# Product brief: six-axis industrial robot arm, 150 kg

**Who needs it, and why**
- Line builders who fit robots into welding and handling cells for car bodies, and answer to the car plant for uptime.
- They need one floor-standing arm that carries a heavy spot-welding gun or a body panel.

**Performance**
- Payload 150 kg, its centre up to 250 mm ahead of the tool flange and 200 mm beside the flange's axis.
- Reach 2,410 mm from the base's turning axis to the wrist centre.
- Travel: axis 1 a full circle (±180°); axis 2 115°; axis 3 240°; axes 4 and 6 ±300°; axis 5 ±100°.
- Speed: axes 1 to 3 85°/s; axes 4 and 5 130°/s; axis 6 190°/s.
- Repeatability ±0.3 mm.

**Limits**
- Mass at most 1,250 kg.
- Folded for transport, at most 2.4 m high.
- Dust and weld spatter, 5 to 40 °C, three shifts.
- Axes 1 to 3 need mechanical end stops that hold at full speed and load.

**Must fit**
- Tool flange ISO 9409-1-160-6-M10.
- Our existing cabinet: 600 V link; three amplifiers of 16 A (40 A peak) and three of 7 A (16 A peak); 24 V, 6 A for brakes; joint angles over RS-485. One motor cable and one data cable, which also brings 24 V, 0.5 A.
- Six supply lines for the tool, from the base to the part that turns on it.

**Service**
- The wrist is exchanged on site as one unit.
- A fitter finds every axis's zero again on the robot itself.

**Volume and making**
- 900 a year.
- We machine, grind, cut gears, weld, work sheet, paint and assemble. Suppliers offer forgings, mouldings, extrusions, iron and light-alloy castings, electronics, drives and standard parts.

# The design

## What 150 kg at 2.4 m asks of each joint

The load weighs 1,500 N. Its centre lies 210 + 250 mm ahead of the bend axis and 200 mm aside, so 0.50 m away. The links' weights below are estimates, and the forearm with its motors is taken as balanced about the elbow.

- **Elbow, forearm level:** load 1,500 × 1.50 = 2,250 N m, wrist (75 kg at 0.9 m) 660, less a 100 kg counterweight 0.415 m behind the elbow, 410. That leaves 2,500 N m.
- **Shoulder, everything stretched out level:** about 7,900 N m, of which the load makes 1,500 × 2.50 = 3,750.
- **Stopping axis 1 at full reach:** about 2,400 kg m², the motor's rotor included, at 1.66 rad/s is 3.3 kJ.

The cabinet's amplifiers suit servomotors of 26 N m (16 A) and 11 N m (7 A). At a ratio of 185 and a tenth lost, the large one gives 26 × 185 × 0.9 = 4,300 N m. The shoulder therefore needs help.

## Four choices that set the layout

| Question | Chosen | Alternative, and why it loses |
|---|---|---|
| Elbow drive | Motor and reducer at the elbow | A parallelogram from the shoulder locks at 0° and 180°, so it can't give 240° |
| Shoulder's weight | Gas-over-oil cylinder on a crank | A coil spring for 25 to 40 kN over 185 mm stores 9.9 kJ; at 700 MPa that is 50 kg of wire, deflected 490 mm |
| Wrist motors | Behind the elbow, through three concentric shafts | In the wrist, 39 kg moves 1.35 m forward: 520 N m more, or 3,020 of the elbow's 3,100 |
| Axis 1 stop | Loose ring dragged round by a dog | A block meeting a fixed lug loses its own width, so it stays under 360° |

Shoulder and elbow are 1,000 mm apart, and the wrist centre lies 1,000 mm along the forearm and 45 mm above the elbow. With the shoulder 410 mm ahead of axis 1, reach is 410 + 1,000 + 1,001 = 2,411 mm.

## Drives, axis by axis

| Axis | Weight to hold, N m | Rated / peak, N m | Speed, °/s |
|---|---|---|---|
| 1 | none on a level floor | 4,300 / 10,800 | 95 |
| 2 | 3,300 (estimate) | 4,300 / 10,800 | 95 |
| 3 | 2,500 | 3,100 / 7,800 | 95 |
| 4, 5 | 800 | 1,000 / 2,000 | 150 |
| 6 | 300 | 500 / 1,200 | 220 |

Axis 1's peak torque accelerates the stretched arm at 10,800 / 2,400 = 4.5 rad/s². Cycloidal reducers carry the next link on their own angular-contact bearings, so only axis 5 has a further bearing, on the hand's far side. The controller holds axes 3 to 6 to what their reducers bear.

Toothed belts join the wrist motors to the shafts. In the wrist, mitre gears and two more belts lead to axes 5 and 6. A belt pulls 2,000 / (119 × 0.9) / 0.0306 = 610 N at peak, against about 1,000 N for a 15 mm aramid-corded one. Even 0.4 mm of play between the mitre teeth, 30 mm from their axis, shrinks through axis 5's ratio of 119 to 0.06 mm at the load.

## The counterbalance

The piston is 70 mm with a 36 mm rod: 2,830 mm². At 140 bar it pulls 39.6 kN on a lever of 172 mm, or 6.8 kN m with the link arm level. Upright the lever is only 9 mm, so it hardly pushes where little help is needed.

Nitrogen sits round the cylinder liner, behind a floating separator, so no accumulator hangs outside. A fast stroke on a 40 °C day may reach 195 bar; vessel and burst disc are rated for 250. The jacket, 145 outside and 125 inside, then sees 25 × (145² + 125²) / (145² − 125²) = 170 MPa, against 196 allowed for P355.

## End stops at full speed

Axis 1's buffers are rated for 3 kJ each. A crash at full speed, load and reach brings 3.3 kJ, and a motor that still pushes at peak torque, 10,800 / 0.257 = 42 kN at the buffer, adds 2.1 kJ over an estimated 50 mm. For at least these 5.4 kJ axis 1 needs longer and harder buffers, with their lugs set back on the base so that no travel is lost. At the present buffers' estimated end force of 200 kN, the dog's 30 mm hardened pin sees 200,000 / 707 = 283 MPa of shear; harder ones press more, so pin, dog, ring and lugs must be checked again. Steel blocks on the link arm meet polyurethane buffers 1.5° past the ranges of axes 2 and 3. With the arm stretched out, load and wrist alone bring axis 2 (150 × 2.5² + 75 × 1.9²) × 1.66² / 2 = 1.7 kJ; the motor's push adds 10,800 / 0.322 = 34 kN over an estimated 40 mm, 1.3 kJ. That makes at least 3.0 kJ on buffers rated for 2.4. Axis 3 gets (150 × 1.5² + 75 × 0.9²) × 1.66² / 2 = 0.55 kJ and 7,800 / 0.187 = 42 kN over an estimated 32 mm, 1.3 kJ: at least 1.9 kJ on buffers rated for 1. Both axes need stronger buffers too, and their blocks, dowels and lugs must then be checked again. Two pads in the fork stop axis 5. Axes 4 and 6 rely on the controller.

## What the main pieces are made of

At 900 a year, sand casting suits the large ribbed and hollow shapes. It asks for 1° of draft on deep cored ribs and about 3 mm of stock on machined seats.

| Pieces | Material | Process |
|---|---|---|
| Base | Ductile iron | Sand cast, milled |
| Column, link arm, arm, wrist castings | Aluminium A356, load-bearing ones T6 | Sand cast, machined |
| Counterweight | Cast iron | Sand cast, seat ground |
| Motor plate | Aluminium 6061-T6 | Milled from plate |
| Shafts, coupling, tool flange, pins | 42CrMo4; axis 6 shaft 100Cr6 | Turned or milled; shaft and pin fits ground |
| Pulleys; mitre gears | C45; 16MnCr5 | Turned, teeth milled |
| Jacket and its bottom | P355 | Turned, welded through the wall |
| Gland, piston, eyes | C45 | Turned; rod eye milled |
| Separator | Cast iron | Turned |
| Bellows | NBR | Moulded |
| Drum, boxes, cable trough | DC01 | Laser-cut, rolled or folded |
| Conduit clamps | 6063-T6 | Sawn extrusion |
| Zeroing gauges | Stainless 303 | Turned |

Motors, reducers, belts, bearings, seals, buffers, valves and connectors are bought.

## Cables through a full circle

Twelve motor and resolver leads and six tool lines share a corrugated hose of 62 mm. It rolls in a trough inside the base drum at a bend radius of 143 mm. The tool lines end at sockets on the column. The other leads go on to the motors; those for the arm pass along the link arm in a conduit with a straight guide tube. A board in the base box reads all six resolvers and reports over RS-485.

## Assembly, and work in the plant

1. Column, axis 1 reducer and base are joined upside down, then stood up.
2. The shoulder reducer, link arm and motor follow, then the tool sockets and the uncharged counterbalance.
3. The arm is built on a bench with its shafts, belts and four motors, and screwed to the link arm.
4. The wrist slides onto keys and splines, so it also comes off as one unit.
5. The counterweight goes on and the cylinder is charged. Harness and covers follow, and the axes are zeroed.

Motor hubs go on warm. A cap at the motor's rear unscrews so that an anvil backs the shaft and the bearings carry nothing. Each axis has a gauge whose feeler finds a conical notch on the next link.

## Check against the brief

The model below still has the too weak buffers of axes 1 to 3; no robot is released until they are changed.

| Target | Verdict |
|---|---|
| 150 kg, offset load | Met for static torque; reducer bearing loads to be tested |
| Reach 2,410 mm | Met: 2,411 |
| Travel, axes 1, 2, 4, 5, 6 | Met: ±185°, 133°, ±350°, ±120°, ±350° |
| Travel, axis 3 | Missed at some shoulder angles: the joint has 268°, but the controller narrows it there. Question to the buyer: at which shoulder angles do your cells need the full 240°? |
| Speeds, 85, 130 and 190°/s | Met: 95, 150 and 220°/s; 3,000 rpm through 185, 119 and 81 gives 97, 151 and 222 |
| Repeatability ±0.3 mm | To be tested; there are no encoders at the outputs |
| 1,250 kg | Met: 1,120 kg |
| 2.4 m folded | Met: 2.12 m |
| End stops | Missed on axes 1 to 3 at full reach, the motor's push included: about 5.4 kJ on axis 1's buffers, rated for 3; at least 3.0 on axis 2's, rated for 2.4; at least 1.9 on axis 3's, rated for 1. All three to be tested once changed |
| Dust, spatter, 40 °C, three shifts | Vessel pressure estimated at 195 of 250 bar; this, sealing and life to be tested |
| Flange, six tool lines | Met: six M10 on a 160 mm circle; six lines end at sockets on the column |
| Cabinet | Met for the amplifiers: three motors of 16 A and three of 7 A. Not yet shown for 24 V: before release the currents of the six brakes must be summed against 6 A, and the resolver board's set against 0.5 A |
| Wrist exchange, zeroing | Met by layout; to be tried by fitters |

Weak spots, and what each calls for:
- A full-speed crash may make castings yield locally. This stays open: their stress under the new buffers' end force must be worked out before release, and lugs and ribs thickened where it passes yield. After any crash they are inspected, and buffer and block renewed.
- The jacket's weld root sees large pressure swings; the first cylinders are pressure-cycled to set their service life. As a burst could kill, none is delivered before that, and each is exchanged before its life is up.
- Left as cast, the column's flank would clear the cylinder by only about 2.5 mm. A sand casting can stray by that much and chafe the pressure vessel, so this flank gets 3 mm of stock and is milled to leave 3.5 mm, at the cost of one more cut.
- The column's shoulder ring is hard to feed, and the base may keep small voids by its bolting pads. First castings are X-rayed and ultrasonically tested.
- Large reducer and motor pilots have 0.03 mm of play, so each bore is measured and finished to size.
- The conduit bends to about 105 mm, which needs a flexible polyurethane grade.

design.py (build123d, millimetres) builds the pieces and their assembly, and ends with product, the parts list, where each made piece names the folder of its shop programs. Its other words: bodies: what moves as one, the first standing still; joins: how the copies of a body hold; joints: a tree, each at 0 in the pose drawn; stops: copies that meet at the end of a range; loops: pins that close a linkage; couples: gears, screws, belts and cables; followers: pushed along until they touch; cables: drawn only; order: each copy with the way it comes from, and how far; show: about six seconds of the product at work; stands: false if it is held, hung or bolted down; mounted: what a wall, door or bench holds; pushed: stays until it is moved on; bends: pressed aside as the other moves; yearly: how many are made in a year; spec: the ratings, loads, sizes and flows of such a product; drives: what moves each axis; tools: tool points with their payload; tolerances: datums, sizes and fits that matter, by piece. Part 1 of 5:

FILE: design.py
"""Six-axis floor robot, 150 kg payload, 2,410 mm reach, folded for transport. Forward is +y, its right side +x."""

import math
from collections import defaultdict, namedtuple
from functools import cache

from build123d import *


X, Y, Z, ORIGIN = Vector(1, 0, 0), Vector(0, 1, 0), Vector(0, 0, 1), Vector(0, 0, 0)
CUT, KEEP = Mode.SUBTRACT, Mode.INTERSECT

# Axes and pose
SHOULDER_Y, SHOULDER_Z = 410, 865
LINK, FOREARM, FOREARM_RISE, HAND = 1000, 1000, 45, 210
LEAN_BACK, ARM_DOWN, HAND_DOWN = 40, 16, 90

# Shop allowances
STOCK, DRAFT, CORE_DRAFT, PLAY, TIGHT, LEAD_IN = 3, 1.5, 1, 0.06, 0.03, 0.8
BEARING_FIT, SEAT_FIT, SLIDE_FIT, SPIGOT_PLAY = 0.01, 0.012, 0.04, 0.03  # shafts k5, bearing seats M7, sliding bores F7, spigots and sliding rings H7/h6
HUB_FIT = {15: 0.012, 25: 0.025, 32: 0.02, 40: 0.03}  # pressed hubs, by bore: 0.15% of strain at most
PITCH = {3: 0.5, 4: 0.7, 5: 0.8, 6: 1, 8: 1.25, 10: 1.5, 12: 1.75, 16: 2}
CLEARANCE = {3: 3.4, 4: 4.5, 5: 5.5, 6: 6.6, 8: 9, 10: 11, 12: 13.5, 16: 17.5}
WASHERS = {12: (24, 13, 2.5), 16: (30, 17, 3)}  # ISO 7089, 300 HV: outside, bore, thickness
KEY_W, KEY_L = 5, 14  # DIN 6885 keys of the wrist drives
O_CORD, O_GROOVE, O_WIDE = 4, 3.2, 5.5  # static O-rings and their grooves

# Servomotors: IEC 60072 flanges FF215 and FF165
Motor = namedtuple("Motor", "square body cap cap_flats spigot bolts hole screw shaft shaft_l key rotor plug")
MAIN_MOTOR = Motor(192, 175, 60, 165, 180, 215, 14.5, 12, 32, 58, 10, 96, "Motor plug")
WRIST_MOTOR = Motor(155, 150, 40, 140, 130, 165, 12, 10, 32, 58, 10, 72, "Wrist motor plug")
LONG_WRIST_MOTOR = WRIST_MOTOR._replace(shaft_l=80)  # its shaft reaches under the belts of A4 and A5
MOTOR_FLANGE, MOTOR_SPIGOT = 12, 3.5
# With the small cap at its rear unscrewed, an anvil backs the motor's shaft, so a hub goes on with no load on the bearings
MOTOR_END_WALL, SHAFT_CAP_D, SHAFT_CAP_PITCH = 5, 25, 1.5
# Three sizes of plug, so that no lead fits a socket of another kind
Plug = namedtuple("Plug", "thread pitch nut barrel")
MOTOR_PLUGS = {"Motor plug": Plug(27, 1.5, 33, 28), "Wrist motor plug": Plug(23, 1, 28, 24), "Resolver plug": Plug(17, 1, 22, 18)}

# Cycloidal reducers, measured from the seat of the case's flange; the body lies behind it
Reducer = namedtuple("Reducer", "flange flange_t body body_l bolts count screw carrier race output face input ratio")
MAIN_GEAR = Reducer(556, 20, 380, 70, 504, 24, 16, 280, 26, 444, 40, 32, 185)
ELBOW_GEAR = Reducer(310, 20, 256, 70, 286, 16, 12, 190, 20, 240, 40, 32, 185)
ROLL_GEAR = Reducer(212, 20, 160, 60, 194, 16, 8, 112, 14, 176, 65, 55, 119)
BEND_GEAR = Reducer(194, 16, 160, 46, 176, 16, 8, 124, 14, 124, -65, 30, 119)
TURN_GEAR = Reducer(164, 12, 128, 50, 148, 12, 6, 94, 11, 126, 30, 25, 81)
COUPLING_D, COUPLING_L, COUPLING_GAP = 46, 88, 4
MAIN_OUTPUT_BOLTS, PILOT_D, PILOT_H = 176, 110, 5
DOWEL_D, DOWEL_L, MAIN_DOWEL_R, WRIST_DOWEL_R, BEND_DOWEL_R, NOSE_DOWEL_R = 10, 20, 67, 48, 35, 92

# Ranges: A2 forward from upright, A3 down from square to the link arm. The end stops meet their buffers a little past them
A1_RANGE, A2_RANGE, A3_RANGE, A5_RANGE, OVERRUN = 185, (-40, 93), (-210, 58), 120, 1.5
STOP_R = {"A1": 257, "A2": 322, "A3": 187}
Stop = namedtuple("Stop", "length w h mitre ahead bolts screw screw_l dowel buffer_h buffer_l")  # ahead: degrees from the link arm's middle line to the block
STOPS = {"A2": Stop(100, 50, 85, 15, -14, 56, 16, 100, 20, 80, 80), "A3": Stop(90, 32, 70, 22, 9, 56, 12, 80, 16, 64, 65)}
STOP_MITRE, STOP_DOWEL_L, BUFFER_FOOT, LUG_DRAFT = 15, 60, 5, 1.2
DRAG_BORE, DRAG_D, DRAG_T, DRAG_TAB_R, DRAG_TAB_ANGLE, STOP_PIN_D, STOP_PIN_L = 421, 460, 25, 290, 60, 30, 70
DOG_W, DOG_H, DOG_GRIP, DOG_BORE_L, STRIKER_L, STRIKER_H, STRIKER_MITRE = 50, 42, 25, 31, 140, 130, 26
A1_BUFFER_W, A1_BUFFER_H, A1_BUFFER_L, A1_BUFFER_BOLTS = 56, 130, 100, 80

# Zeroing gauges: a probe on the cartridge pushes a feeler into a conical notch on the next link
FEELER_REACH, FEELER_GAP, NOTCH_D, NOTCH_PIN_H = 29, 2, 8, 17
GAUGE_BAR_L, GAUGE_BAR_W, GAUGE_BAR_BOLTS = 80, 20, 26

# Base
FOOT_R, FOOT_T, BEAM_TOP = 437, 28, 90
A1_SEAT, A1_MOTOR_Z = 445, 612
PEDESTAL_TOP = A1_SEAT - MAIN_GEAR.face
DRUM_R, DRUM_T, DRUM_Z0, DRUM_Z1, DRUM_EDGE = 388, 2, 92, 462, 72
DRUM_FROM, DRUM_TO, DRUM_SCREW_IN = -63, 89.8, 3  # degrees from +x
FRAME_HALF, FRAME_Y, FRAME_TOP = 172, -418, 452

# The cable loop of A1: a corrugated hose between two holders, in a trough of three segments
LOOP_R, LOOP_HOSE_D, LOOP_FROM, LOOP_BEND, LOOP_TO = 336, 62, -30, 160, 61  # the last three in degrees from +x
TROUGH_IN, TROUGH_OUT, TROUGH_Z, SHELF_Z, TROUGH_TOP, TROUGH_ARC, TROUGH_TURNS, DRIVER_WAY = 300, 371, 92, 378, 415, 119.8, (0, 120, 240), 14
LOOP_HOLDER_H, LOOP_HOLDER_L, LOOP_HOLDER_FOOT, LOOP_HOLDER_BOLTS = 42, 40, 4, [(-25, -30), (-25, 30)]
BRANCH_R, BRANCH_D, BRANCH_CLIPS, SLEEVE_D, CLIP_BAND, CLIP_FOOT = 308, 26, (15, -22), 46, 3, 6

# Boxes of sheet steel: width, height, depth, middle of the back, hoods side by side
Case = namedtuple("Case", "w h d at hoods")
DATA_BOX = Case(330, 156, 96, Vector(-15, FRAME_Y, 335), 2)
POWER_BOX = Case(270, 214, 56, Vector(0, FRAME_Y, 147), 1)
SHEET, LIP, SEAM = 2, 22, 1
GASKET_T, GASKET_GAP = 3, 2
BOARD_W, BOARD_H, BOARD_X, BOARD_LIFT = 160, 100, 34, 8
BOARD_HOLES = [(x, y) for x in (-74, 0, 74) for y in (-44, 44)]
CABLE_PORTS = {DATA_BOX: (139, 32), POWER_BOX: (85, 40)}  # x in the box, diameter
MOTOR_PORT_X, MOTOR_PORT_W, MOTOR_PORT_H, MODULE_PITCH = -105, 24, 104, 16
EARTH_SPOTS, HOOD_EARTH, MEDIA_EARTH = {DATA_BOX: (-62, -64), POWER_BOX: (-60, -60)}, (-84, -60), (-98, 134)
CONDUIT_D, MAIN_LEAD, WRIST_LEAD, RESOLVER_LEAD, TOOL_LINE, EARTH_LEAD = 60, 12, 10, 6, 8, 4
MOTOR_LEADS = [((k - 2.5) * MODULE_PITCH, MAIN_LEAD if k < 3 else WRIST_LEAD) for k in range(6)]  # A1 to A6: place in the motor socket, diameter

# Column
DISC_R, DISC_Z0, DISC_Z1, STEP_Z, DECK_Z, DECK_RIGHT = 478, 467, 485, 513, 700, 172
BARREL_R, BARREL_RIGHT, WALL = 292, 166, 14
A2_SEAT, A2_MOTOR_X = 140, -118
PIVOT_Y, PIVOT_Z, PIVOT_D, BOSS_R, BOSS_LEFT, BOSS_RIGHT = -420, 756, 50, 56, -35, 191

# Link arm: x as the robot's, z from A2 to A3
LINK_LEFT, LINK_RIGHT, CHANNEL_X, CHANNEL_HALF = A2_SEAT + MAIN_GEAR.face, 398, 358, 54
HUB_R, ELBOW_R, HUB_FLOOR, ELBOW_FLOOR, HUB_COVER_D = 222, 166, 266, 262, 212
CRANK_Y, CRANK_Z, CRANK_PIN_D, CRANK_FLOOR, LUG_R, LUG_X = -172, -30, 40, 18, 60, 335
RIB_NODES, RIB_SPREAD, RIB_T = (230, 445, 608, 756, 864), (-86, 0, 46, 62, 66), 12
RIB_FROM, RIB_DEEP, RIB_TIP = 160, 260, 10  # the ribs thicken from their free edges by the core's draft
STOP_RIBS = {"A2": (20, RIB_DEEP), "A3": (16, 110)}  # thickness and depth
CLAMP_AT, CLAMP_X = (215, 745), 366
GUIDE_D, CLAMP_W, CLAMP_L, CLAMP_H, CLAMP_EAR, CLAMP_BOLTS = 56, 96, 48, 33, 14, 76

# Arm: y along the forearm, from A3
A3_SEAT, A3_MOTOR_X = LINK_LEFT - ELBOW_GEAR.face, -80
PLATE_REAR, PLATE_FRONT, BELT_WALL, ARM_NOSE, A4_SEAT = -260, -230, -166, 463, 600
MOTOR_ROW_X, MOTOR_SPANS = -56, {"A4": 212, "A5": 128, "A6": 72}  # the centre distances of stock belts
BELT_PLANES = {"A6": -228, "A5": -208, "A4": -188}
MOTOR_ROW = {axis: FOREARM_RISE + way * math.sqrt(span ** 2 - MOTOR_ROW_X ** 2) for (axis, span), way in zip(MOTOR_SPANS.items(), (-1, 1, -1))}
WEIGHT_PARTING, WEIGHT_INNER, WEIGHT_RIGHT, JAW_LOW, JAW_HIGH = -150, -178, 18, -241, 266

# High-power HTD 8M belts that run dry, and mitre gears that run in sealed oil baths
PULLEY_TEETH, PULLEY_D, PULLEY_W, PULLEY_RIM, RIM_D = 24, 59.75, 16, 2, 66
GROOVE_R, GROOVE_DEPTH, GROOVE_FLARE, GROOVE_TIP = 2.7, 3.3, 11, 0.9  # ISO 13050 H8M, 22 to 27 teeth
BELT_W, BELT_T = 15, 2.4
MOTOR_SHIFT = 1  # a wrist motor moves this far on its screws to tension its belt
ROLLER_TEETH, ROLLER_D, ROLLER_Y, ROLLER_THROW, ROLLER_FOOT_D, ROLLER_GRIP = 22, 54.65, {"A6": -136, "A5": -80}, 6, 24, 9
MODULE, BEVEL_TEETH, BEVEL_FACE, BEVEL_TOE, BEVEL_BACK, BACKLASH = 3, 20, 11, 22, 44, 0.2
SPLINE_MODULE, SPLINE_ANGLE, SPLINE_BACKLASH, SPLINE_TEETH, SPLINE_NECK = 0.8, 25, 0.04, {"A5": 33, "A6": 16}, 12
SHIM_T = 0.5  # each mitre gear has a shim, chosen to set its mesh

# Wrist: from the crossing of its axes
FORK_ROOT, FORK_THROAT, FORK_GAP = A4_SEAT + ROLL_GEAR.face - FOREARM, -166, 103
CHEEK_RIGHT, COVER_TOP, A5_SEAT, CHEEK_R = 113, 170, -140, 102
CROSS_Y = {"A5": -284, "A6": -212}
WRIST_PLANES = {"A6": 116, "A5": 136}
CARTRIDGE_D, CARTRIDGE_SEAT, CARTRIDGE_FLANGE, CARTRIDGE_FLATS, CARTRIDGE_BOLTS = 65, 101, 92, 71, 79
SWING_LEFT, SWING_RIGHT, SWING_RIM, A6_SEAT = A5_SEAT - BEND_GEAR.face, 84, 182, 155
FLANGE_D, FLANGE_T, FLANGE_BOLTS, FLANGE_BORE = 200, 25, 160, 100  # ISO 9409-1-160-6-M10
WRIST_OUTPUT_BOLTS, BEND_OUTPUT_BOLTS, BEND_PILOT_D = 68, 98, 52

# Counterbalance: z along the rod, from the rear pivot
BALANCER_X, EYE_LEFT, EYE_R, EYE_W, EYE_FLAT = 247, BOSS_RIGHT + 1, 80, 76, 70
JACKET_D, JACKET_BORE, JACKET_FROM, JACKET_TO, JACKET_THREAD = 145, 125, 110, 458, 130  # seamless pressure tube 145 x 10
PISTON_D, PISTON_AT, PISTON_L, LINER_D, ROD_D = 70, 192, 48, 80, 36
GLAND_TO, PORT_AT, ROD_EYE_R, ROD_EYE_W, ROD_EYE_NECK = 496, 475, 38, 56, 66

# Machined features. Holes run from their points against "out"; a pocket's floor lies at "at" and it opens toward "out".
Holes = namedtuple("Holes", "points out d depth kind pitch", defaults=(None,))  # kind: through, blind, flat, ream, dowel, bush, tap, tap through
Pocket = namedtuple("Pocket", "at out w h r rise mouth", defaults=(0,))  # mouth: how far above the floor a bore has its lead-in


def frame(at, out):
    """The plane at a point, looking along out; its y is up unless it lies level."""
    return Plane(at, x_dir=X if abs(out.Z) > 0.99 else Z.cross(out), z_dir=out)


def place(at, out, turn=0):
    return Location(frame(Vector(at), out)) * Rot(0, 0, turn)


def point(pose, at=ORIGIN):
    return (pose * Pos(Vector(at))).position


def heading(pose, way=Z):
    return point(pose, way) - pose.position


def polar(r, angle):
    return r * math.cos(math.radians(angle)), r * math.sin(math.radians(angle))


def circle(at, out, d, angles):
    """Points on a bolt circle; a count gives even steps that straddle the axes."""
    angles = [(k + 0.5) * 360 / angles for k in range(angles)] if isinstance(angles, int) else angles
    return [frame(Vector(at), out).from_local_coords(polar(d / 2, a)) for a in angles]


def seat(at, out, d, rise=STOCK + 1):
    return Pocket(Vector(at), out, d, d, d / 2, rise)


def bored(at, out, d, depth):
    """A fitting bore with a lead-in."""
    return Pocket(Vector(at), out, d, d, d / 2, depth, depth)


def dowel_hole(at, out, play=SLIDE_FIT, d=DOWEL_D):
    """A reamed hole for the dowel that clocks a joint, which is pressed into one side and slips into the other"""
    return Holes([Vector(at)], out, d + play, DOWEL_L / 2 + 1, "dowel")


def notch(at, out):
    return Holes([Vector(at)], out, NOTCH_D, 0.2, "blind")


def gauge_seat(name, at, out, wall, stock=STOCK + 1):
    """A spot face and a thread for a gauge cartridge, and the feeler's way through the wall."""
    face = {f"{name} face": Holes([at + out * stock], out, 24, stock, "flat")} if stock else {}
    if wall < 18:
        return {**face, name: Holes([at], out, 8, wall, "tap through")}
    return {**face, name: Holes([at], out, 8, 13, "tap"), f"{name} feeler way": Holes([at], out, 4, wall, "through")}


def plug_holes(name, points, out, wall, stock):
    return {f"{name} faces": Holes(shifted(points, out * stock), out, 26, stock, "flat"), name: Holes(points, out, 16, wall, "tap through", 1.5)}


def shifted(points, by):
    return [Vector(p) + by for p in points]


def figure(plane, corners, grow=0):
    """A closed outline of (u, v) or (u, v, corner radius)."""
    with BuildSketch(plane) as sketch:
        turning = sum(a[0] * b[1] - a[1] * b[0] for a, b in zip(corners, [*corners[1:], corners[0]]))
        Polygon(*[c[:2] for c in (corners if turning > 0 else corners[::-1])], align=None)
        for u, v, r in (c for c in corners if len(c) > 2):
            fillet(sketch.vertices().sort_by_distance((u, v, 0))[0], r)
        if grow:
            offset(amount=grow)
    return sketch.sketch


def prism(plane, corners, amount, taper=0, mode=Mode.ADD, grow=0):
    return extrude(figure(plane, corners, grow), abs(amount), dir=plane.z_dir * math.copysign(1, amount), taper=taper, mode=mode)


def slab(at, out, w, h, r, amount, taper=0, mode=Mode.ADD):
    with BuildSketch(frame(Vector(at), out)) as sketch:
        if 2 * r >= max(w, h):
            Circle(r)
        elif r:
            RectangleRounded(w, h, r)
        else:
            Rectangle(w, h)
    return extrude(sketch.sketch, amount, taper=taper, mode=mode)


def rod(at, out, d, length, mode=Mode.ADD):
    return slab(at, out, d, d, d / 2, length, mode=mode)


def turned(profile, at=ORIGIN, out=Z, mode=Mode.ADD):
    """Revolves (radius, height) or (radius, height, corner radius) about out."""
    plane = frame(Vector(at), out)
    return revolve(figure(Plane(plane.origin, x_dir=plane.x_dir, z_dir=-plane.y_dir), profile), Axis(plane.origin, out), mode=mode)


def sleeve(d, bore, z0, z1, c=0.5):
    """The profile of a ring or rod with lead-in chamfers."""
    r, b = d / 2, bore / 2
    inside = [(b + c, z1), (b, z1 - c), (b, z0 + c), (b + c, z0)] if bore else [(0, z1), (0, z0)]
    return [(r - c, z0), (r, z0 + c), (r, z1 - c), (r - c, z1), *inside]


def groove(r, z, wide, deep, way=1):
    """A groove from z upward in a profile: way 1 on a shaft, going up; -1 in a bore, going down."""
    return [(r, z), (r - way * deep, z), (r - way * deep, z + wide), (r, z + wide)][::way]


def o_groove(r, z, way=1):
    return groove(r, z - O_WIDE / 2, O_WIDE, O_GROOVE, way)


def tap_drill(d, pitch=None):
    return round(d - (pitch or PITCH[d]) + 0.01, 1)


def hole_shape(holes):
    _, out, d, depth, kind, pitch = holes
    reamed, point_angle = kind in ("dowel", "bush"), 118 if kind == "bush" else 140
    mouth = [(d / 2 + LEAD_IN / 2, 0), (d / 2, -LEAD_IN / 2)] if reamed else [(d / 2, 0)]
    floor = [(0, -depth)]
    if reamed or kind in ("tap", "blind"):
        r, past = (tap_drill(d, pitch) / 2, 2 * (pitch or PITCH[d])) if kind == "tap" else (round(d - 0.3, 1) / 2, 1) if reamed else (d / 2, 0)
        floor = [*([(r, -depth), (r, -depth - past)] if past else []), (0, -depth - past - r / math.tan(math.radians(point_angle / 2)))]
    return turned([(0, 0), *mouth, (d / 2, -depth), *floor], ORIGIN, out, Mode.PRIVATE)


def pocket_shape(f):
    if not f.mouth:
        return slab(*f[:6], mode=Mode.PRIVATE)
    rim = [(f.r + LEAD_IN, z) for z in sorted({f.mouth, f.rise})]
    return turned([(0, 0), (f.r, 0), (f.r, f.mouth - LEAD_IN), *rim, (0, f.rise)], f.at, f.out, Mode.PRIVATE)


def machine(features):
    """Cuts a piece's faces and seats, then its holes."""
    pockets = [pocket_shape(f) for f in features.values() if isinstance(f, Pocket)]
    groups = [(f.points, hole_shape(f)) for f in features.values() if isinstance(f, Holes)]
    for tools in (pockets, [Pos(Vector(p)) * hole for points, hole in groups for p in points]):
        if tools:
            add(tools, mode=CUT)


def keyway(bore, z0, z1, w, depth):
    slab((bore / 4 + depth / 2, 0, z0), Z, bore / 2 + depth, w, 0, z1 - z0, mode=CUT)


def key_shape(d, z, mode, w=KEY_W, length=KEY_L, high=KEY_W):
    """A round-ended key, half sunk into the +x side of a shaft."""
    with BuildSketch(frame(Vector(d / 2 - high / 2, 0, z), X)) as sketch:
        SlotOverall(length, w, rotation=90)
    extrude(sketch.sketch, high, mode=mode)


def oval(y, x0, x1, z0, z1, n):
    """A section across y, highest at x = 0; n is 2 for an ellipse and more for a fuller one."""
    full = lambda v: math.copysign(abs(round(v, 9)) ** (2 / n), v)
    ring = [[full(v) for v in polar(1, a)] for a in range(0, 360, 15)]
    lean = 0.03 * min(n - 2, 1)
    points = [Vector(c * (x1 if c > 0 else -x0), y, (z0 + z1) / 2 + s * (z1 - z0) / 2 * (1 - lean * abs(c))) for c, s in ring]
    return Face(Wire([Edge.make_spline(points, periodic=True, parameters=OVAL_STEPS)]))


OVAL_STEPS = [6 * (k // 6) + (0, 1.3, 2.2, 3, 3.8, 4.7)[k % 6] for k in range(25)]


def drafted(depth):
    """What one face of a rib or cored pocket gains over a depth."""
    return depth * math.tan(math.radians(CORE_DRAFT))


def side(x):
    return Plane.YZ.offset(x)


def level(z):
    return Plane.XY.offset(z)


def across(y):
    """The plane (x, z) at y; it looks toward -y."""
    return Plane.XZ.offset(-y)


def buffer_seat(plane, axis, angle, way, half, length, mitre):
    """The top edge of a buffer's seat, for a stop that has come round plane to an angle: x points outward, and way * y into the lug."""
    turn = angle + way * OVERRUN
    edge = Vector(*polar(STOP_R[axis], turn)) + Vector(*polar(half, turn + way * 90)) + Vector(*polar(length, turn + way * (90 + mitre)))
    return Plane(Location(plane) * Pos(edge) * Rot(0, 0, turn + way * mitre)), way


def block_seat(plane, axis, angle, way):
    """The seat of the buffer that a stop block meets when the link arm has come to an angle."""
    stop = STOPS[axis]
    return buffer_seat(plane, axis, angle + stop.ahead, way, stop.length / 2, stop.buffer_l, stop.mitre)


def stop_lug(top, way, outline, depth):
    prism(top, [(u, way * v, *r) for u, v, *r in outline], -depth, -LUG_DRAFT)


def buffer_pose(top, way, high):
    return Location(top) * Rot(way * (90 - LUG_DRAFT), 0, 0) * Pos(0, -way * high / 2, 0)


def buffer_holes(axis, seats, depth=14, kind="tap"):
    return {f"buffer screw {k + 1}": Holes([q.origin], q.z_dir, 8, depth, kind) for k, q in enumerate(Plane(buffer_pose(*s, STOPS[axis].buffer_h)) for s in seats)}


# ---------------------------------------------------------------- base

DRUM_ANGLES = [a for b in (DRUM_FROM + DRUM_SCREW_IN, DRUM_TO - DRUM_SCREW_IN) for a in (b, 180 - b)]
DRUM_SCREW_Z = (DRUM_Z0 + DRUM_EDGE, DRUM_Z1 - DRUM_EDGE)


def box_bolts(box):
    return [(sx * (box.w / 2 - 32), sz * (box.h / 2 - 16)) for sx in (-1, 1) for sz in (-1, 1)]


# A dog under the column drags a loose ring along by its tab. The striker under that tab then meets a buffer: so A1 stops past half a turn each way.
DRAG_Z, STOP_PIN_R = PEDESTAL_TOP - 1 - DRAG_T, MAIN_GEAR.bolts / 2
DRAG_SWING = A1_RANGE - 180 + STOP_MITRE + DRAG_TAB_ANGLE / 2
DRAG_END = DRAG_SWING + OVERRUN - LUG_DRAFT * (STRIKER_H - 4) / STOP_R["A1"]  # the buffers lean with their lugs
A1_BUFFERS = [buffer_seat(level(DRAG_Z - 4), "A1", 90 + s * DRAG_SWING, s, STRIKER_L / 2, A1_BUFFER_L, STRIKER_MITRE) for s in (-1, 1)]
A1_BUFFER_POSES, A1_BUFFER_SPOTS = [buffer_pose(*s, A1_BUFFER_H) for s in A1_BUFFERS], [(0, s * A1_BUFFER_BOLTS / 2) for s in (-1, 1)]
TROUGH_SPOTS = [point(Rot(0, 0, s * LOOP_FROM), (LOOP_R + x, y)) for s in (1, -1) for x, y in LOOP_HOLDER_BOLTS]
TROUGH_BOLTS = [point(Pos(Z * TROUGH_Z) * Rot(0, 0, turn), at) for turn in TROUGH_TURNS for at in TROUGH_SPOTS]  # the first two also hold the loop's fixed end
A1_GAUGE = Vector(-152, FRAME_Y + 7, 495)
A1_NOTCH_PIN = A1_GAUGE - Z * (FEELER_REACH + FEELER_GAP + NOTCH_PIN_H)
FLOOR_BOLTS = [Vector(s * x, y, 0) for s in (-1, 1) for x, y in ((225, -372), (414, -118), (414, 118), (118, 414))]

BASE = {
    "sole": seat(ORIGIN, -Z, 1030),
    "floor bolts": Holes(FLOOR_BOLTS, -Z, 25, 36, "through"),
    "floor bolt faces": Holes(shifted(FLOOR_BOLTS, Z * 40), Z, 46, 8, "flat"),
    "locating pins": Holes([Vector(sx * 420, 0, 0) for sx in (-1, 1)], -Z, 20, 36, "ream"),
    "clamping holes": Holes(circle((0, 0, FOOT_T), Z, 640, 4), Z, 9, FOOT_T + STOCK, "through"),
    "reducer face": seat((0, 0, PEDESTAL_TOP), Z, 460),
    "pilot bore": bored((0, 0, PEDESTAL_TOP - 8), Z, PILOT_D, 8),
    "notch pin face": Holes([A1_NOTCH_PIN + Z * 5], Z, 16, 5, "flat"),
    "notch pin": Holes([A1_NOTCH_PIN], Z, 8, 13, "tap"),
    "frame holes": Holes([Vector(-FRAME_HALF, -380, z) for z in (120, 155)], -X, 8, 14, "tap through"),
    "dowel": dowel_hole((0, MAIN_DOWEL_R, PEDESTAL_TOP), Z),
    "output bolts": Holes(circle((0, 0, PEDESTAL_TOP), Z, MAIN_OUTPUT_BOLTS, 16), Z, CLEARANCE[16], 28, "through"),
    "bolt faces": Holes(circle((0, 0, PEDESTAL_TOP - 28), -Z, MAIN_OUTPUT_BOLTS, 16), -Z, 26, 3, "flat"),
    "box bolts": Holes([b.at + Vector(u, 0, v) for b in (DATA_BOX, POWER_BOX) for u, v in box_bolts(b)], -Y, 6, 14, "tap through"),
    "earth screws": Holes([b.at + Vector(u, 0, v) for b, (u, v) in EARTH_SPOTS.items()], -Y, 6, 14, "tap through"),
    "trough screws": Holes(TROUGH_BOLTS, Z, 6, 13, "tap"),
    **{f"drum screws {k + 1}": Holes([Vector(*polar(DRUM_R, a), z) for z in DRUM_SCREW_Z], Vector(*polar(1, a)), 6, 14.5, "tap through") for k, a in enumerate(DRUM_ANGLES)},
    **{f"buffer screws {k + 1}": Holes([point(q, s) for s in A1_BUFFER_SPOTS], heading(q), 8, 14, "tap") for k, q in enumerate(A1_BUFFER_POSES)},
}


@cache
def base_body():
    with BuildPart() as p:
        turned([(0, -STOCK), (FOOT_R, -STOCK), (FOOT_R - 2, FOOT_T, 5), (236, FOOT_T, 16), (222, PEDESTAL_TOP + STOCK), (0, PEDESTAL_TOP + STOCK)])
        prism(level(-STOCK), [(-270, -330, 10), (-256, -398, 24), (-135, -487, 30), (135, -487, 30), (256, -398, 24), (270, -330, 10)], 35 + STOCK, 3)
        for turn in (0, 90, 180):  # bolting pad and beam; the side beams end in seats for the fork-lift pockets
            sole = level(-STOCK).rotated((0, 0, turn))
            beam = [(390, 150), (362, 150)] if turn == 90 else [(390, 200), (362, 252), (345, 262), (345, 160), (362, 140)]
            prism(sole, [(350, -185), (447, -145, 30), (447, 145, 30), (350, 185)], 35 + STOCK, 3)
            prism(sole, [*[(x, y, 8) for x, y in beam], *[(x, -y, 8) for x, y in beam[::-1]]], BEAM_TOP + STOCK, DRAFT)
        for bolt in FLOOR_BOLTS:  # a rib toward each floor bolt
            prism(Plane(Z * 20, x_dir=bolt, z_dir=Z), [(220, -10), (384, -10), (384, 10), (220, 10)], BEAM_TOP - 24, DRAFT)
        for top, way in A1_BUFFERS:
            stop_lug(top, way, [(-50, 0), (23, 0), (18, 20, 8), (-90, 88)], DRAG_Z - 24)
        for at in TROUGH_BOLTS:
            turned([(0, 20 - TROUGH_Z), (11, 20 - TROUGH_Z), (9, 0), (0, 0)], at)
    return p.part


@cache
def base_room():
    with BuildPart() as p:
        turned([(0, -40), (388, -40), (390, -STOCK), (384, 8), (252, 8), (246, -STOCK), (224, -STOCK), (210, PEDESTAL_TOP - 78, 40), (180, PEDESTAL_TOP - 27, 20), (52, PEDESTAL_TOP - 27), (52, PEDESTAL_TOP + STOCK), (48, PEDESTAL_TOP + 40), (0, PEDESTAL_TOP + 40)])
    return p.part


@cache
def base_posts():
    """The frame for the boxes and the front post; the drum lies on their curved lugs."""
    with BuildPart() as p:
        turned([(DRUM_R - 14, 20), (DRUM_R, 20), (DRUM_R, FRAME_TOP), (DRUM_R - 14, FRAME_TOP)])
        with BuildSketch(level(20)):
            with Locations((-186, -340), (186, -340)):
                Rectangle(48, 90)
            with Locations((0, DRUM_R)):
                Rectangle(70, 60)
        extrude(amount=FRAME_TOP, mode=KEEP)
        half = [(FRAME_HALF - 14, -342), (FRAME_HALF, -338), (FRAME_HALF, FRAME_Y, 8)]
        inner = (FRAME_HALF - 14, FRAME_Y + 14, 5)
        prism(level(20), [inner, *half, *[(-c[0], *c[1:]) for c in [*half[::-1], inner]]], FRAME_TOP - 20)
        for box, (x, d) in CABLE_PORTS.items():
            rod(box.at + X * x, Y, d, 16, CUT)
        slab(DATA_BOX.at + X * MOTOR_PORT_X, Y, MOTOR_PORT_W + 8, MOTOR_PORT_H + 4, 8, 16, mode=CUT)
    return p.part


@cache
def base_casting():
    with BuildPart() as p:
        add(base_body())
        add(base_posts())
        add(base_room(), mode=CUT)
    return p.part


def make_base():
    with BuildPart() as p:
        add(base_casting())
        machine(BASE)
        turned([((DRAG_BORE - 1) / 2, DRAG_Z), (DRAG_D / 2, DRAG_Z), (DRAG_D / 2, PEDESTAL_TOP), ((DRAG_BORE - 1) / 2, PEDESTAL_TOP)], mode=CUT)
    return p.part


def sector(inner, outer, angle, middle=0):
    """A part of a ring."""
    turns = [middle + s * angle / 2 for s in (-1, 0, 1)]
    with BuildSketch(mode=Mode.PRIVATE) as sketch:
        with BuildLine():
            for r in (inner, outer):
                ThreePointArc(*[polar(r, a) for a in turns])
            for a in turns[::2]:
                Line(polar(inner, a), polar(outer, a))
        make_face()
    return sketch.sketch


def drag_ring_outline():
    tab = sector(DRAG_BORE / 2, DRAG_TAB_R, DRAG_TAB_ANGLE, 90)
    with BuildSketch() as sketch:
        Circle(DRAG_D / 2)
        add(tab)
    return sketch.sketch


def make_drag_ring():
    with BuildPart() as p:
        extrude(drag_ring_outline(), DRAG_T)
        rod(ORIGIN, Z, DRAG_BORE, DRAG_T, CUT)
    return p.part


# ---------------------------------------------------------------- rotating column


def shoulder(x):
    return Vector(x, SHOULDER_Y, SHOULDER_Z)


EYES = [Vector(-8, PIVOT_Y - 6, 828), Vector(-78, SHOULDER_Y + 15, 1164), Vector(126, 90, 956)]
HOSE_FOOT, HOSE_PORT = Vector(362, 226, 493), Vector(232, 250, 510)
WALL_PORT, WELL_PORT = Vector(158, 236, 578), Vector(-123, 135, 668)
WELL_DRAIN = Vector(WELL_PORT.X, WELL_PORT.Y, A1_MOTOR_Z + 3)  # its sill lies below the floor of the A1 motor's well
BOSS_CIRCLE, BOSS_ANGLES, NUB_ANGLE, LUG_TOP = 580, (150, -47), 50, LINK_LEFT - 6
A2_BUFFERS = [block_seat(Plane(shoulder(LUG_TOP), x_dir=Y, z_dir=X), "A2", 90 - end, way) for end, way in zip(A2_RANGE, (1, -1))]
HARNESS_PORT_D, BUNDLE_D, TOOL_PORTS, TOOL_PORT_D = 70, 52, [Vector(198, y, STEP_Z) for y in (-280, -244)], 25
MEDIA_AT, MEDIA_BOLTS = Vector(260, -200, STEP_Z - 2), [(20, -46), (20, 66)]  # the screws stand clear of the sockets above them
LOOP_DRIVER = Rot(0, 0, LOOP_TO) * Pos(LOOP_R, 0, DISC_Z0) * Rot(0, 180, 0)  # the holder that takes the cable loop round
REFERENCE_BAR = place((161, 100, 850), X, 90)
FLANK = Vector(DECK_RIGHT - 1, -98, 800)  # the middle of the milled flank that the counterbalance passes, 3.5 away

COLUMN = {
    "A1 flange seat": bored((0, 0, A1_SEAT), -Z, MAIN_GEAR.flange, 8),
    "stop pin hole": bored((0, -STOP_PIN_R, A1_SEAT + 20), -Z, STOP_PIN_D + 1, 20),  # the pin is pressed into the reducer's flange
    "A1 ring bolts": Holes(circle((0, 0, A1_SEAT), -Z, MAIN_GEAR.bolts, MAIN_GEAR.count), -Z, 16, 26, "tap through"),
    "A1 motor face": Pocket(Vector(0, 0, A1_MOTOR_Z), Z, 204, 204, 20, STOCK + 1),
    "A1 motor bore": bored((0, 0, A1_MOTOR_Z - 6), Z, MAIN_MOTOR.spigot, 6),
    "A1 motor bolts": Holes(circle((0, 0, A1_MOTOR_Z), Z, MAIN_MOTOR.bolts, 4), Z, 12, 20, "tap through"),
    "A2 flange way": seat(shoulder(BARREL_RIGHT), X, MAIN_GEAR.flange + 4, 14),
    "A2 flange seat": bored(shoulder(A2_SEAT), X, MAIN_GEAR.flange, BARREL_RIGHT - A2_SEAT),
    "A2 ring bolts": Holes(circle(shoulder(A2_SEAT), X, MAIN_GEAR.bolts, MAIN_GEAR.count), X, 16, 26, "tap through"),
    "A2 motor face": Pocket(shoulder(A2_MOTOR_X), -X, 216, 216, 20, STOCK + 1),
    "A2 motor bore": bored(shoulder(A2_MOTOR_X + 6), -X, MAIN_MOTOR.spigot, 6),
    "A2 motor bolts": Holes(circle(shoulder(A2_MOTOR_X), -X, MAIN_MOTOR.bolts, 4), -X, 12, 20, "tap through"),
    "pivot face": seat((BOSS_RIGHT, PIVOT_Y, PIVOT_Z), X, 120),
    "pivot bore": bored((BOSS_RIGHT - 62, PIVOT_Y, PIVOT_Z), X, PIVOT_D, 62),
    "pivot cap face": seat((BOSS_LEFT + 2, PIVOT_Y, PIVOT_Z), -X, 82),
    "pivot tail bore": bored((BOSS_LEFT + 52, PIVOT_Y, PIVOT_Z), -X, PIVOT_D, 50),
    "eye faces": Holes(shifted(EYES, Z * 45), Z, 36, 45, "flat"),
    "eye threads": Holes(EYES, Z, 16, 30, "tap"),
    "accessory holes": Holes(circle((0, 0, 495), Z, 850, (5, 160, 185, 210)), Z, 9, 28, "through"),
    "harness port": seat((HOSE_PORT.X, HOSE_PORT.Y, DISC_Z0 - 1), Z, HARNESS_PORT_D, 45),
    "tool line ports": Holes(TOOL_PORTS, Z, TOOL_PORT_D, 38, "through"),
    "hose bracket face": Pocket(HOSE_FOOT, Z, 84, 64, 10, 24),
    "hose bracket bolts": Holes([HOSE_FOOT + Y * s * 14 for s in (-1, 1)], Z, 8, 16, "tap"),
    "media bracket face": Pocket(MEDIA_AT, Z, 76, 296, 10, 22),
    "media bracket bolts": Holes(shifted(MEDIA_BOLTS, MEDIA_AT), Z, 8, 16, "tap"),
    "loop holder screws": Holes([point(LOOP_DRIVER, s) for s in LOOP_HOLDER_BOLTS], -Z, 6, 15, "tap"),
    "loop clips": Holes([Vector(*polar(BRANCH_R, a), DISC_Z0) for a in BRANCH_CLIPS], -Z, 8, 14, "tap"),
    "reference bar flat": Pocket(REFERENCE_BAR.position, X, GAUGE_BAR_W + 12, GAUGE_BAR_L + 12, 10, WALL),
    "cylinder flank": Pocket(FLANK, X, 516, 240, 10, 2 * STOCK),
    "reference bar screws": Holes([point(REFERENCE_BAR, X * s * GAUGE_BAR_BOLTS / 2) for s in (-1, 1)], X, 6, 14, "tap"),
    **gauge_seat("A1 gauge", A1_GAUGE, Z, A1_GAUGE.Z - DISC_Z0, 5),
    **plug_holes("leak plugs", [shoulder(-44) + Vector(0, *polar(200, a)) for a in (67, -67)], -X, 12, 6),
    **buffer_holes("A2", A2_BUFFERS),
}
DISC_PROFILE = [(0, A1_SEAT - 8), (288, A1_SEAT - 8), (290, DISC_Z0, 6), (DISC_R, DISC_Z0), (DISC_R - 0.4, DISC_Z1, 5), (394, DISC_Z1), (300, 504), (200, 538), (0, 538)]
DECK = [(-205, 150), (-212, -60, 200), (-200, -208, 60), (-30, -392), (DECK_RIGHT, -392), (DECK_RIGHT, 150)]
SHOULDER_WINDOW = [(330, 526, 10), (402, 526, 20), (442, 562, 6), (408, 562, 8), (394, 550, 12), (330, 550, 10)]
SHOULDER_PLAN = [(-205, 100), (-205, 160), (-150, 215, 90), (-110, 400, 400), (-104, 720), (200, 720), (200, 100)]


@cache
def column_disc():
    """The disc with its low cone, the step on its right, and the pads on it."""
    with BuildPart() as p:
        turned(DISC_PROFILE)
        prism(level(DISC_Z1 - 5), [(150, -372), (300, -310, 200), (412, -110, 300), (412, 10, 20), (368, 45, 20), (368, 196, 12), (150, 212)], STEP_Z - DISC_Z1 + 5, 4)
        slab((A1_GAUGE.X, A1_GAUGE.Y, DISC_Z1 - 5), Z, 64, 40, 14, 20, 5)
        slab(HOSE_FOOT - Z * 15, Z, 78, 60, 14, 18, 4)
    return p.part


@cache
def column_shoulder():
    with BuildPart() as rib:
        prism(level(-10), [(-40, 100), (-100, 100), (-100, 160), (-200, 290), (-40, 290)], 20)
        prism(across(300), [(-40, -WALL / 2), (-40, WALL / 2), (-210, WALL / 2 - drafted(170)), (-210, drafted(170) - WALL / 2)], 210, mode=KEEP)
    with BuildPart() as recess:  # the ribbed recess round the A2 motor
        turned([(0, 0), (BARREL_R - WALL - 1, 0), (BARREL_R - WALL - 1 + drafted(200), 200), (0, 200)], shoulder(-46), -X)
        add([Pos(shoulder(0)) * Rot(angle, 0, 0) * rib.part for angle in range(0, 360, 45)], mode=CUT)
    with BuildPart() as p:
        rod(shoulder(-210), X, 2 * BARREL_R, 210 + BARREL_RIGHT)
        fillet(p.edges().filter_by(GeomType.CIRCLE).sort_by(Axis.X)[-1], 5)
        prism(side(-210), [(135, 480), (395, 480), (450, 530, 60), (625, 680), (135, 865)], 210 + BARREL_RIGHT - 8)
        prism(level(470), SHOULDER_PLAN, 720, mode=KEEP)
        add(recess.part, mode=CUT)
        slab(shoulder(-40), -X, 215, 215, 22, -40 - A2_MOTOR_X + STOCK, CORE_DRAFT)  # the motor's pad
        for pocket in ([(150, 542), (300, 507), (300, 590), (215, 642), (150, 725)], [(314, 507), (400, 503), (470, 572), (400, 570), (314, 586)]):
            prism(side(-220), [(*c, 9) for c in pocket], 220 + BARREL_RIGHT - 8 - WALL, CORE_DRAFT, CUT, grow=2)
        prism(side(BARREL_RIGHT), SHOULDER_WINDOW, -30, mode=CUT)
        for at, (top, way) in zip(circle(shoulder(BARREL_RIGHT), X, BOSS_CIRCLE, BOSS_ANGLES), A2_BUFFERS):  # tapered bosses that end in the stop lugs of A2
            turned([(0, -190), (8, -180), (16, -120, 150), (19, -50), (0, -50)], at, X)
            stop_lug(top, way, [(-44, -14), (-30, 0, 10), (25, 0), (21, 24, 8), (-58, 74), (-66, 60)], 92)
        turned([(0, BARREL_R - 6), (13, BARREL_R - 6), (11, BARREL_R + 34, 8), (0, BARREL_R + 34)], shoulder(76), Vector(0, *polar(1, NUB_ANGLE)))
        rod(EYES[1] + Z * STOCK, -Z, 44, 52)
        rod(WALL_PORT, -X, 50, 20, CUT)
    return p.part


@cache
def column_deck():
    """The walls round the A1 motor's well, and the boss for the counterbalance."""
    with BuildPart() as p:
        prism(level(480), DECK, 400)
        prism(side(-220), [(-400, 470), (150, 470), (150, 868), (10, 752, 300), (-150, DECK_Z, 300), (-400, DECK_Z)], 400, mode=KEEP)
        fillet([e for e in p.edges() if e.bounding_box().min.Z > DECK_Z - 1 and e.bounding_box().max.X < 0], 7)
        prism(side(148), [(-392, 690), (150, 690), (150, 900), (0, 790, 200), (-120, 752, 200), (-392, 762)], FLANK.X + STOCK - 148)
        prism(level(A1_MOTOR_Z - STOCK), [(-147, 133, 10), (-147, -141, 120), (143, -141, 120), (143, 133, 10)], 300, -CORE_DRAFT, CUT)
        slab(Z * (A1_MOTOR_Z - STOCK), Z, 198, 198, 16, 2 * STOCK)  # the motor's pad
        prism(side(140), [(-40, 626, 8), (125, 626, 8), (125, 852, 8), (0, 768), (-40, 754, 8)], DECK_RIGHT - WALL - 140, mode=CUT)
        for pocket in ([(-32, 500), (135, 500), (135, 826, 6), (18, 734), (-32, 716, 6)], [(-196, 500), (-46, 500), (-46, 711, 6), (-156, 684, 6)]):
            prism(side(-220), pocket, 58, CORE_DRAFT, CUT)
        prism(side(BOSS_LEFT), [(-378, 478), (-441, 478), (PIVOT_Y - BOSS_R + 1, PIVOT_Z - 6), (PIVOT_Y + BOSS_R - 2, PIVOT_Z)], DECK_RIGHT - BOSS_LEFT)
        fillet([e for e in p.edges() if e.bounding_box().max.Y < -440 and e.length > 250], 9)
        rod((BOSS_LEFT, PIVOT_Y, PIVOT_Z), X, 2 * BOSS_R, BOSS_RIGHT + STOCK - BOSS_LEFT)
        turned([(0, -30), (26, -30), (21, STOCK), (0, STOCK)], EYES[0])
        prism(level(780), [(15, 160), (40, 109, 25), (107, 109, 6), (107, 69, 14), (164, 69, 10), (164, 160)], EYES[2].Z + STOCK - 780)
    return p.part

@cache
def column_rooms():
    """What the cores leave hollow: the A1 tower, the shoulder barrel, and the deck with its boss"""
    with BuildPart() as tower:
        turned([(0, 400), (275, 400), (275, A1_SEAT - STOCK), (228, A1_SEAT - STOCK), (228, A1_SEAT + 26), (279, A1_SEAT + 26, 6), (279, 497, 8), (194, 523, 10), (152, 526, 10),
                (152, A1_MOTOR_Z - 20, 8), (84, A1_MOTOR_Z - 20), (84, 660), (0, 660)])
        prism(side(-90), [(135, 526), (160, 526), (160, A1_MOTOR_Z), (135, A1_MOTOR_Z)], 180, mode=CUT)  # the front wall runs straight through
        slab(MEDIA_AT - Z * WALL, Z, COLUMN["media bracket face"].w + 2 * WALL, COLUMN["media bracket face"].h + 2 * WALL, 24, 40, -3, CUT)  # a pad under the media bracket's face
        slab((0, 70, 510), Z, 296, 130, 10, A1_MOTOR_Z - 20 - 510)
        turned([(0, 400), (398, 400), (398, DISC_Z0), (392, 473), (300, 489, 8), (298, 430), (0, 430)])
        prism(level(460), [(*c, 12) for c in ((240, -190), (298, -235), (376, -100), (385, 0), (350, 30), (350, 165), (262, 165), (304, 40), (300, -60))], STEP_Z - 16 - 460, 2)
        for x, half in ((-25, 11), (15, 5)):  # two pads for the loop's holder
            prism(Plane(LOOP_DRIVER), [(x + sx * half, sy * 41, 4) for sx, sy in ((-1, -1), (1, -1), (1, 1), (-1, 1))], -24, -3, CUT)
        for at in (*COLUMN["loop clips"].points, COLUMN["media bracket bolts"].points[1] - Z * 26):  # bosses round blind threads
            turned([(0, 0), (8, 0), (9, 32), (0, 32)], at, mode=CUT)
    with BuildPart() as barrel:
        turned([(0, -32), (BARREL_R - WALL, -32, 10), (BARREL_R - WALL, A2_SEAT - 26, 8), (226, A2_SEAT - 26), (226, A2_SEAT + STOCK), (275, A2_SEAT + STOCK), (275, 200), (0, 200)], shoulder(0), X)
        slab(shoulder(0), -X, 184, 184, 12, -A2_MOTOR_X - 20)
        rod(shoulder(0), -X, 168, 140)
    with BuildPart() as deck:
        prism(level(490), [(-170, -212, 6), (-24, -378, 10), (DECK_RIGHT - WALL, -378, 10), (DECK_RIGHT - WALL, -76, 6), (70, -158, 80), (-70, -158, 40), (-148, -110, 4), (-148, -210)], DECK_Z - WALL - 490)
        prism(side(-176), [(-214, 540), (-202, 540), (-170, DECK_Z - WALL), (-214, DECK_Z - WALL)], 40)
        turned(DISC_PROFILE, mode=CUT)
        prism(side(BOSS_LEFT + WALL), [(-310, 430), (-420, 430), (-456, 712, 8), (-392, 712, 8), (-392, 686), (-310, 686)], DECK_RIGHT - BOSS_LEFT - 2 * WALL)
        prism(side(BOSS_LEFT + 50), [(-390, 680), (-450, 680), (-458, PIVOT_Z), (-390, PIVOT_Z)], BOSS_RIGHT - BOSS_LEFT - 110)
        rod((BOSS_LEFT + 50, PIVOT_Y, PIVOT_Z), X, 2 * (BOSS_R - WALL), BOSS_RIGHT - BOSS_LEFT - 110)
        rod((BOSS_LEFT - 30, PIVOT_Y, PIVOT_Z), X, PIVOT_D - 2 * STOCK, BOSS_RIGHT - BOSS_LEFT + 60)
    return [tower.part, barrel.part, deck.part]


@cache
def column_casting():
    with BuildPart() as p:
        for part in (column_disc(), column_deck(), column_shoulder()):
            add(part)
        for room in column_rooms():
            add(room, mode=CUT)
        rod(WELL_PORT - Y * 3, Y, 36, 22, CUT)
        slab(WELL_DRAIN - Y * 3, Y, 24, 16, 5, 22, mode=CUT)
    return p.part


def make_column():
    with BuildPart() as p:
        add(column_casting())
        machine(COLUMN)
    return p.part


# ---------------------------------------------------------------- link arm

ELBOW_BOLTS = [(d, [group + a for group in (30, 150, 270) for a in spread]) for d, spread in ((200, (-22.5, -7.5, 7.5, 22.5)), (150, (-10, 10)))]


def elbow_bolts(at, out):
    return [p for d, angles in ELBOW_BOLTS for p in circle(at, out, d, angles)]


STOP_BLOCKS = {
    axis: Pos(Z * z) * Rot(turn + STOPS[axis].ahead, 0, 0) * place((LINK_LEFT, 0, STOP_R[axis]), -X) for axis, z, turn in (("A2", 0, 0), ("A3", LINK, 180))}
GAUGE_X, A2_GAUGE_ANGLE, A3_GAUGE_ANGLE = LINK_LEFT - 1 + FEELER_REACH, -15, 15
A2_GAUGE = Vector(GAUGE_X, *polar(MAIN_GEAR.bolts / 2, A2_GAUGE_ANGLE))  # over its notch when the link arm is upright
A3_GAUGE = Vector(LUG_TOP + FEELER_GAP + FEELER_REACH, *polar(STOP_R["A3"], A3_GAUGE_ANGLE)) + Z * LINK  # over its notch when the forearm is square to it
SHOULDER_SEATS, ELBOW_SEATS = circle((HUB_FLOOR - 24, 0, 0), X, MAIN_OUTPUT_BOLTS, 16), elbow_bolts((ELBOW_FLOOR - 13, 0, LINK), X)

LINK_ARM = {
    "shoulder face": seat((LINK_LEFT, 0, 0), -X, 470),
    "shoulder pilot": bored((LINK_LEFT + 8, 0, 0), -X, PILOT_D, 8),
    "elbow face": seat((LINK_LEFT, 0, LINK), -X, 340),
    "elbow pilot": bored((LINK_LEFT + 8, 0, LINK), -X, PILOT_D, 8),
    "rib face": Pocket(Vector(LINK_LEFT, 0, LINK / 2), -X, 560, 1200, 40, STOCK + 1),
    "shoulder dowel": dowel_hole((LINK_LEFT, 0, MAIN_DOWEL_R), -X),
    "elbow dowel": dowel_hole((LINK_LEFT, 0, LINK + MAIN_DOWEL_R), -X),
    **{f"{axis} stop bolts": Holes([point(STOP_BLOCKS[axis], X * s * stop.bolts / 2) for s in (-1, 1)], -X, stop.screw, 33, "tap") for axis, stop in STOPS.items()},
    **{f"{axis} stop dowel": Holes([STOP_BLOCKS[axis].position], -X, stop.dowel, STOP_DOWEL_L / 2 + 1, "dowel") for axis, stop in STOPS.items()},
    **gauge_seat("A2 gauge", A2_GAUGE, X, A2_GAUGE.X - LINK_LEFT),
    **gauge_seat("A3 gauge", A3_GAUGE, X, A3_GAUGE.X - LINK_LEFT),
    "cover recess": seat((HUB_FLOOR - 2, 0, 0), X, HUB_COVER_D + 1, 4),
    "shoulder counterbores": Holes(shifted(SHOULDER_SEATS, X * 24), X, 31, 24, "flat"),
    "shoulder bolts": Holes(circle((LINK_LEFT, 0, 0), X, MAIN_OUTPUT_BOLTS, 16), -X, CLEARANCE[16], SHOULDER_SEATS[0].X - LINK_LEFT, "through"),
    "cover screws": Holes(circle((HUB_FLOOR - 2, 0, 0), X, 70, (0, 180)), X, 5, 12, "tap through"),
    "elbow counterbores": Holes(shifted(ELBOW_SEATS, X * 14), X, 25, 14, "flat"),
    "elbow bolts": Holes(elbow_bolts((LINK_LEFT, 0, LINK), X), -X, CLEARANCE[12], ELBOW_SEATS[0].X - LINK_LEFT, "through"),
    "elbow centre": seat((ELBOW_FLOOR - 2, 0, LINK), X, 124, 3),
    "lug face": seat((LUG_X - 2, CRANK_Y, CRANK_Z), X, 70),
    "crank bore": bored((LINK_LEFT + CRANK_FLOOR, CRANK_Y, CRANK_Z), X, CRANK_PIN_D, LUG_X - 2 - LINK_LEFT - CRANK_FLOOR),
    "crank screw": Holes([Vector(LINK_LEFT, CRANK_Y, CRANK_Z)], -X, 10, CRANK_FLOOR + STOCK, "tap through"),
    **{f"clamp seat {k + 1}": Pocket(Vector(CLAMP_X, 0, z), X, CLAMP_W + 8, CLAMP_L + 12, 10, 34) for k, z in enumerate(CLAMP_AT)},
    "clamp bolts": Holes([Vector(CLAMP_X, s * CLAMP_BOLTS / 2, z) for z in CLAMP_AT for s in (-1, 1)], X, 8, 18, "tap"),
    "accessory faces": Holes([Vector(LINK_RIGHT + 1, s * 82, z) for s in (-1, 1) for z in (290, 382)], X, 26, 3, "flat"),
    "accessory threads": Holes([Vector(LINK_RIGHT - 2, s * 82, z) for s in (-1, 1) for z in (290, 382)], X, 10, 16, "tap through"),
}
HUB_RECESS = [(-40, 178, 20), (-108, 70, 100), (-108, -300), (170, -300), (150, -90, 30), (178, 20, 90), (110, 130, 100), (40, 178, 20)]
ELBOW_RECESS = [(-70, 930), (-35, 790, 20), (35, 790, 20), (105, 960, 30), (220, 1000), (220, 1200), (30, 1200)]
ROD_SLOT, ROD_SLOT_X = [(-300, 140), (-124, 2, 45), (-118, -50, 100), (-30, -260), (-300, -260)], BALANCER_X - ROD_EYE_W / 2 - 3
ROD_SLOT_W = ROD_EYE_W + 8
BELLOWS_WAY = [(-240, -112), (-145, -106), (-98, -86, 15), (-64, -122, 30), (-14, -248), (-240, -248)]  # with the link arm level
# A heel beside the hub cover and a web on the rib side tie the two cheeks of the crank lug to the bolt ring
CRANK_HEEL, HEEL_SLOPE = [(-116, 10), (-116, -100), (-52, -124), (-40, -100)], [(HUB_FLOOR - 4, 20), (HUB_FLOOR - 4, -124), (316, -50, 40), (316, 20)]
CRANK_WEB = [(-90, 44), (-128, 44), (-160, -10), (-160, -110), (-48, -134), (-36, -96)]


def link_outline(x, hub, waists, elbow):
    """The link arm's outline at x: two hub radii, and its half widths at 300, 600 and 850."""
    with BuildSketch(side(x)) as sketch:
        with BuildLine():
            for s in (-1, 1):
                Spline((s * hub, 0), *[(s * w, z) for w, z in zip(waists, (300, 600, 850))], (s * elbow, LINK), tangents=[(0, 1), (0, 1)])
            ThreePointArc((-hub, 0), (0, -hub), (hub, 0))
            ThreePointArc((-elbow, LINK), (0, LINK + elbow), (elbow, LINK))
        make_face()
    return sketch.sketch


def link_crown(less=0):
    """Seen from the front, the link thins toward both ends."""
    top = [(290, -240), (LUG_X, 0, 400), (LINK_RIGHT, 230, 300), (LINK_RIGHT, 800, 600), (362, 1020, 400), (318, 1170)]
    prism(across(300), [(100, -240), *[(c[0] - less, *c[1:]) for c in top], (100, 1170)], 600, mode=KEEP)


@cache
def link_body():
    with BuildPart() as heel:
        prism(side(HUB_FLOOR - 2), CRANK_HEEL, 60, 2)
        prism(across(0), HEEL_SLOPE, 130, mode=KEEP)
        turned([(0, 0), (HUB_COVER_D / 2 + 3, 0), (HUB_COVER_D / 2 + 5, 60), (0, 60)], X * (HUB_FLOOR - 2), X, CUT)
    with BuildPart() as p:
        loft([link_outline(LINK_LEFT - STOCK, HUB_R, (187, 157, 150), ELBOW_R), link_outline(LINK_RIGHT + 2, 196, (114, 106, 120), 154)], ruled=True)
        link_crown()
        fillet([e for e in p.edges() if e.bounding_box().min.X > 280], 9)
        turned([(0, 0), (LUG_R + 4, 0), (LUG_R, LUG_X - LINK_LEFT + STOCK + 1, 6), (0, LUG_X - LINK_LEFT + STOCK + 1)], (LINK_LEFT - STOCK, CRANK_Y, CRANK_Z), X)
        for at, centre in ((A2_GAUGE, ORIGIN), (A3_GAUGE, Z * LINK)):  # zeroing lugs
            sole = Plane((LINK_LEFT - STOCK, at.Y, at.Z), x_dir=at - centre - X * at.X, z_dir=X)
            prism(sole, [(-56, -22), (16, -16, 12), (16, 16, 12), (-56, 22)], at.X - LINK_LEFT + 2 * STOCK, 2)
        slab((CHANNEL_X, 0, LINK / 2), X, 2 * CHANNEL_HALF, 860, 10, 60, -6, CUT)
        prism(side(HUB_FLOOR), HUB_RECESS, 150, -2, CUT)
        add(heel.part)
        turned([(0, 0), (116, 0, 5), (128, 140), (0, 140)], (ELBOW_FLOOR, 0, LINK), X, CUT)
        prism(side(ELBOW_FLOOR + 6), ELBOW_RECESS, 140, -3, CUT)
        for z in CLAMP_AT:
            slab((CHANNEL_X - 2, 0, z), X, 2 * CHANNEL_HALF + 12, CLAMP_L + 4, 4, CLAMP_X + STOCK - CHANNEL_X + 2, 3)
    return p.part


@cache
def link_rooms():
    """The pockets between the crossed ribs and in the hubs, and the slot for the rod eye."""
    with BuildPart() as p:
        loft([link_outline(LINK_LEFT - 10, HUB_R - 13, (175, 145, 137), ELBOW_R - 13), link_outline(LINK_RIGHT + 2, 182, (99, 91, 106), 140)], ruled=True)
        link_crown(16)
        flare = -CORE_DRAFT
        slab((CHANNEL_X - 14, 0, LINK / 2), X, 2 * CHANNEL_HALF + 28, 900, 0, 80, flare, CUT)
        slab((CHANNEL_X - 22, 0, CLAMP_AT[1]), X, 2 * CHANNEL_HALF, 30, 0, 20, flare, CUT)
        prism(side(HUB_FLOOR - 14), HUB_RECESS, 160, flare, CUT, grow=16)
        prism(side(HUB_FLOOR - 14), [(-250, -250), (250, -250), (250, 110), (70, 110), (70, 196), (-70, 196), (-70, 16), (-250, 16)], 160, flare, CUT)
        prism(side(ELBOW_FLOOR - 14), [(-200, 910), (-104, 910), (-78, 884), (-60, RIB_NODES[3]), (60, RIB_NODES[3]), (103, 904), (200, 904), (200, 1200), (-200, 1200)], 160, flare, CUT)
        prism(side(ROD_SLOT_X - RIB_T), ROD_SLOT, ROD_SLOT_W + 2 * RIB_T, flare, CUT, grow=RIB_T)
        prism(side(RIB_FROM), BELLOWS_WAY, 180, flare, CUT, grow=RIB_TIP)
        slab((RIB_FROM, CRANK_Y - 12, CRANK_Z - 2), X, 76, 76, 38, 60, flare, CUT)
        prism(side(RIB_FROM), CRANK_WEB, 110, flare, CUT)
        for axis, block in STOP_BLOCKS.items():  # a pad for each stop block, on a rib from wall to wall
            stop, (thick, deep) = STOPS[axis], STOP_RIBS[axis]
            pad = [(u * (stop.length / 2 + 10), v * (stop.w / 2 + 1), 8) for u, v in ((-1, -1), (1, -1), (1, 1), (-1, 1))]
            prism(Plane(block).offset(LINK_LEFT - RIB_FROM), pad, -66, flare, CUT)
            slab((RIB_FROM, 0, block.position.Z), X, 500, thick, 0, deep, flare, CUT)
        for z in RIB_NODES:
            slab((RIB_FROM, 0, z), X, 500, RIB_TIP, 0, RIB_DEEP, flare, CUT)
        for s in (-1, 1):
            line = [(s * y, z) for y, z in zip(RIB_SPREAD, RIB_NODES)]
            prism(side(RIB_FROM), [*[(y - RIB_TIP / 2, z) for y, z in line], *[(y + RIB_TIP / 2, z) for y, z in line[::-1]]], RIB_DEEP, flare, CUT)
        for z, inner, reach, angles in ((0, 68, 250, (-90, -40, 10, 65, 115)), (LINK, 59, 160, (30, 90, 150, 240, 300))):  # bolt ring and spokes
            turned([(inner, 0), (113, 0), (113 + drafted(110), 110), (inner - drafted(110), 110)], (RIB_FROM, 0, z), X, CUT)
            for angle in angles:
                spoke = [(100, -RIB_TIP / 2), (reach, -RIB_TIP / 2), (reach, RIB_TIP / 2), (100, RIB_TIP / 2)]
                prism(Plane((RIB_FROM, 0, z), x_dir=(0, *polar(1, angle)), z_dir=X), spoke, 110, flare, CUT)
            turned([(50, RIB_FROM), (80, RIB_FROM), (80, LINK_LEFT + 16), (50, LINK_LEFT + 16)], Z * z, X, CUT)
    with BuildPart() as slot:
        prism(side(ROD_SLOT_X), ROD_SLOT, ROD_SLOT_W)
        prism(side(LINK_LEFT + 8), BELLOWS_WAY, 145, DRAFT)
        rod((LINK_LEFT + CRANK_FLOOR + STOCK, CRANK_Y, CRANK_Z), X, CRANK_PIN_D - 2 * STOCK, 180)
    return [p.part, slot.part]


@cache
def link_arm_casting():
    with BuildPart() as p:
        add(link_body())
        for room in link_rooms():
            add(room, mode=CUT)
    return p.part


def make_link_arm():
    with BuildPart() as p:
        add(link_arm_casting())
        machine(LINK_ARM)
    return p.part


# ---------------------------------------------------------------- arm, motor plate, counterweight


def forearm(y):
    return Vector(0, y, FOREARM_RISE)


def on_plate(y, spots):
    return [Vector(x, y, z) for x, z in spots]
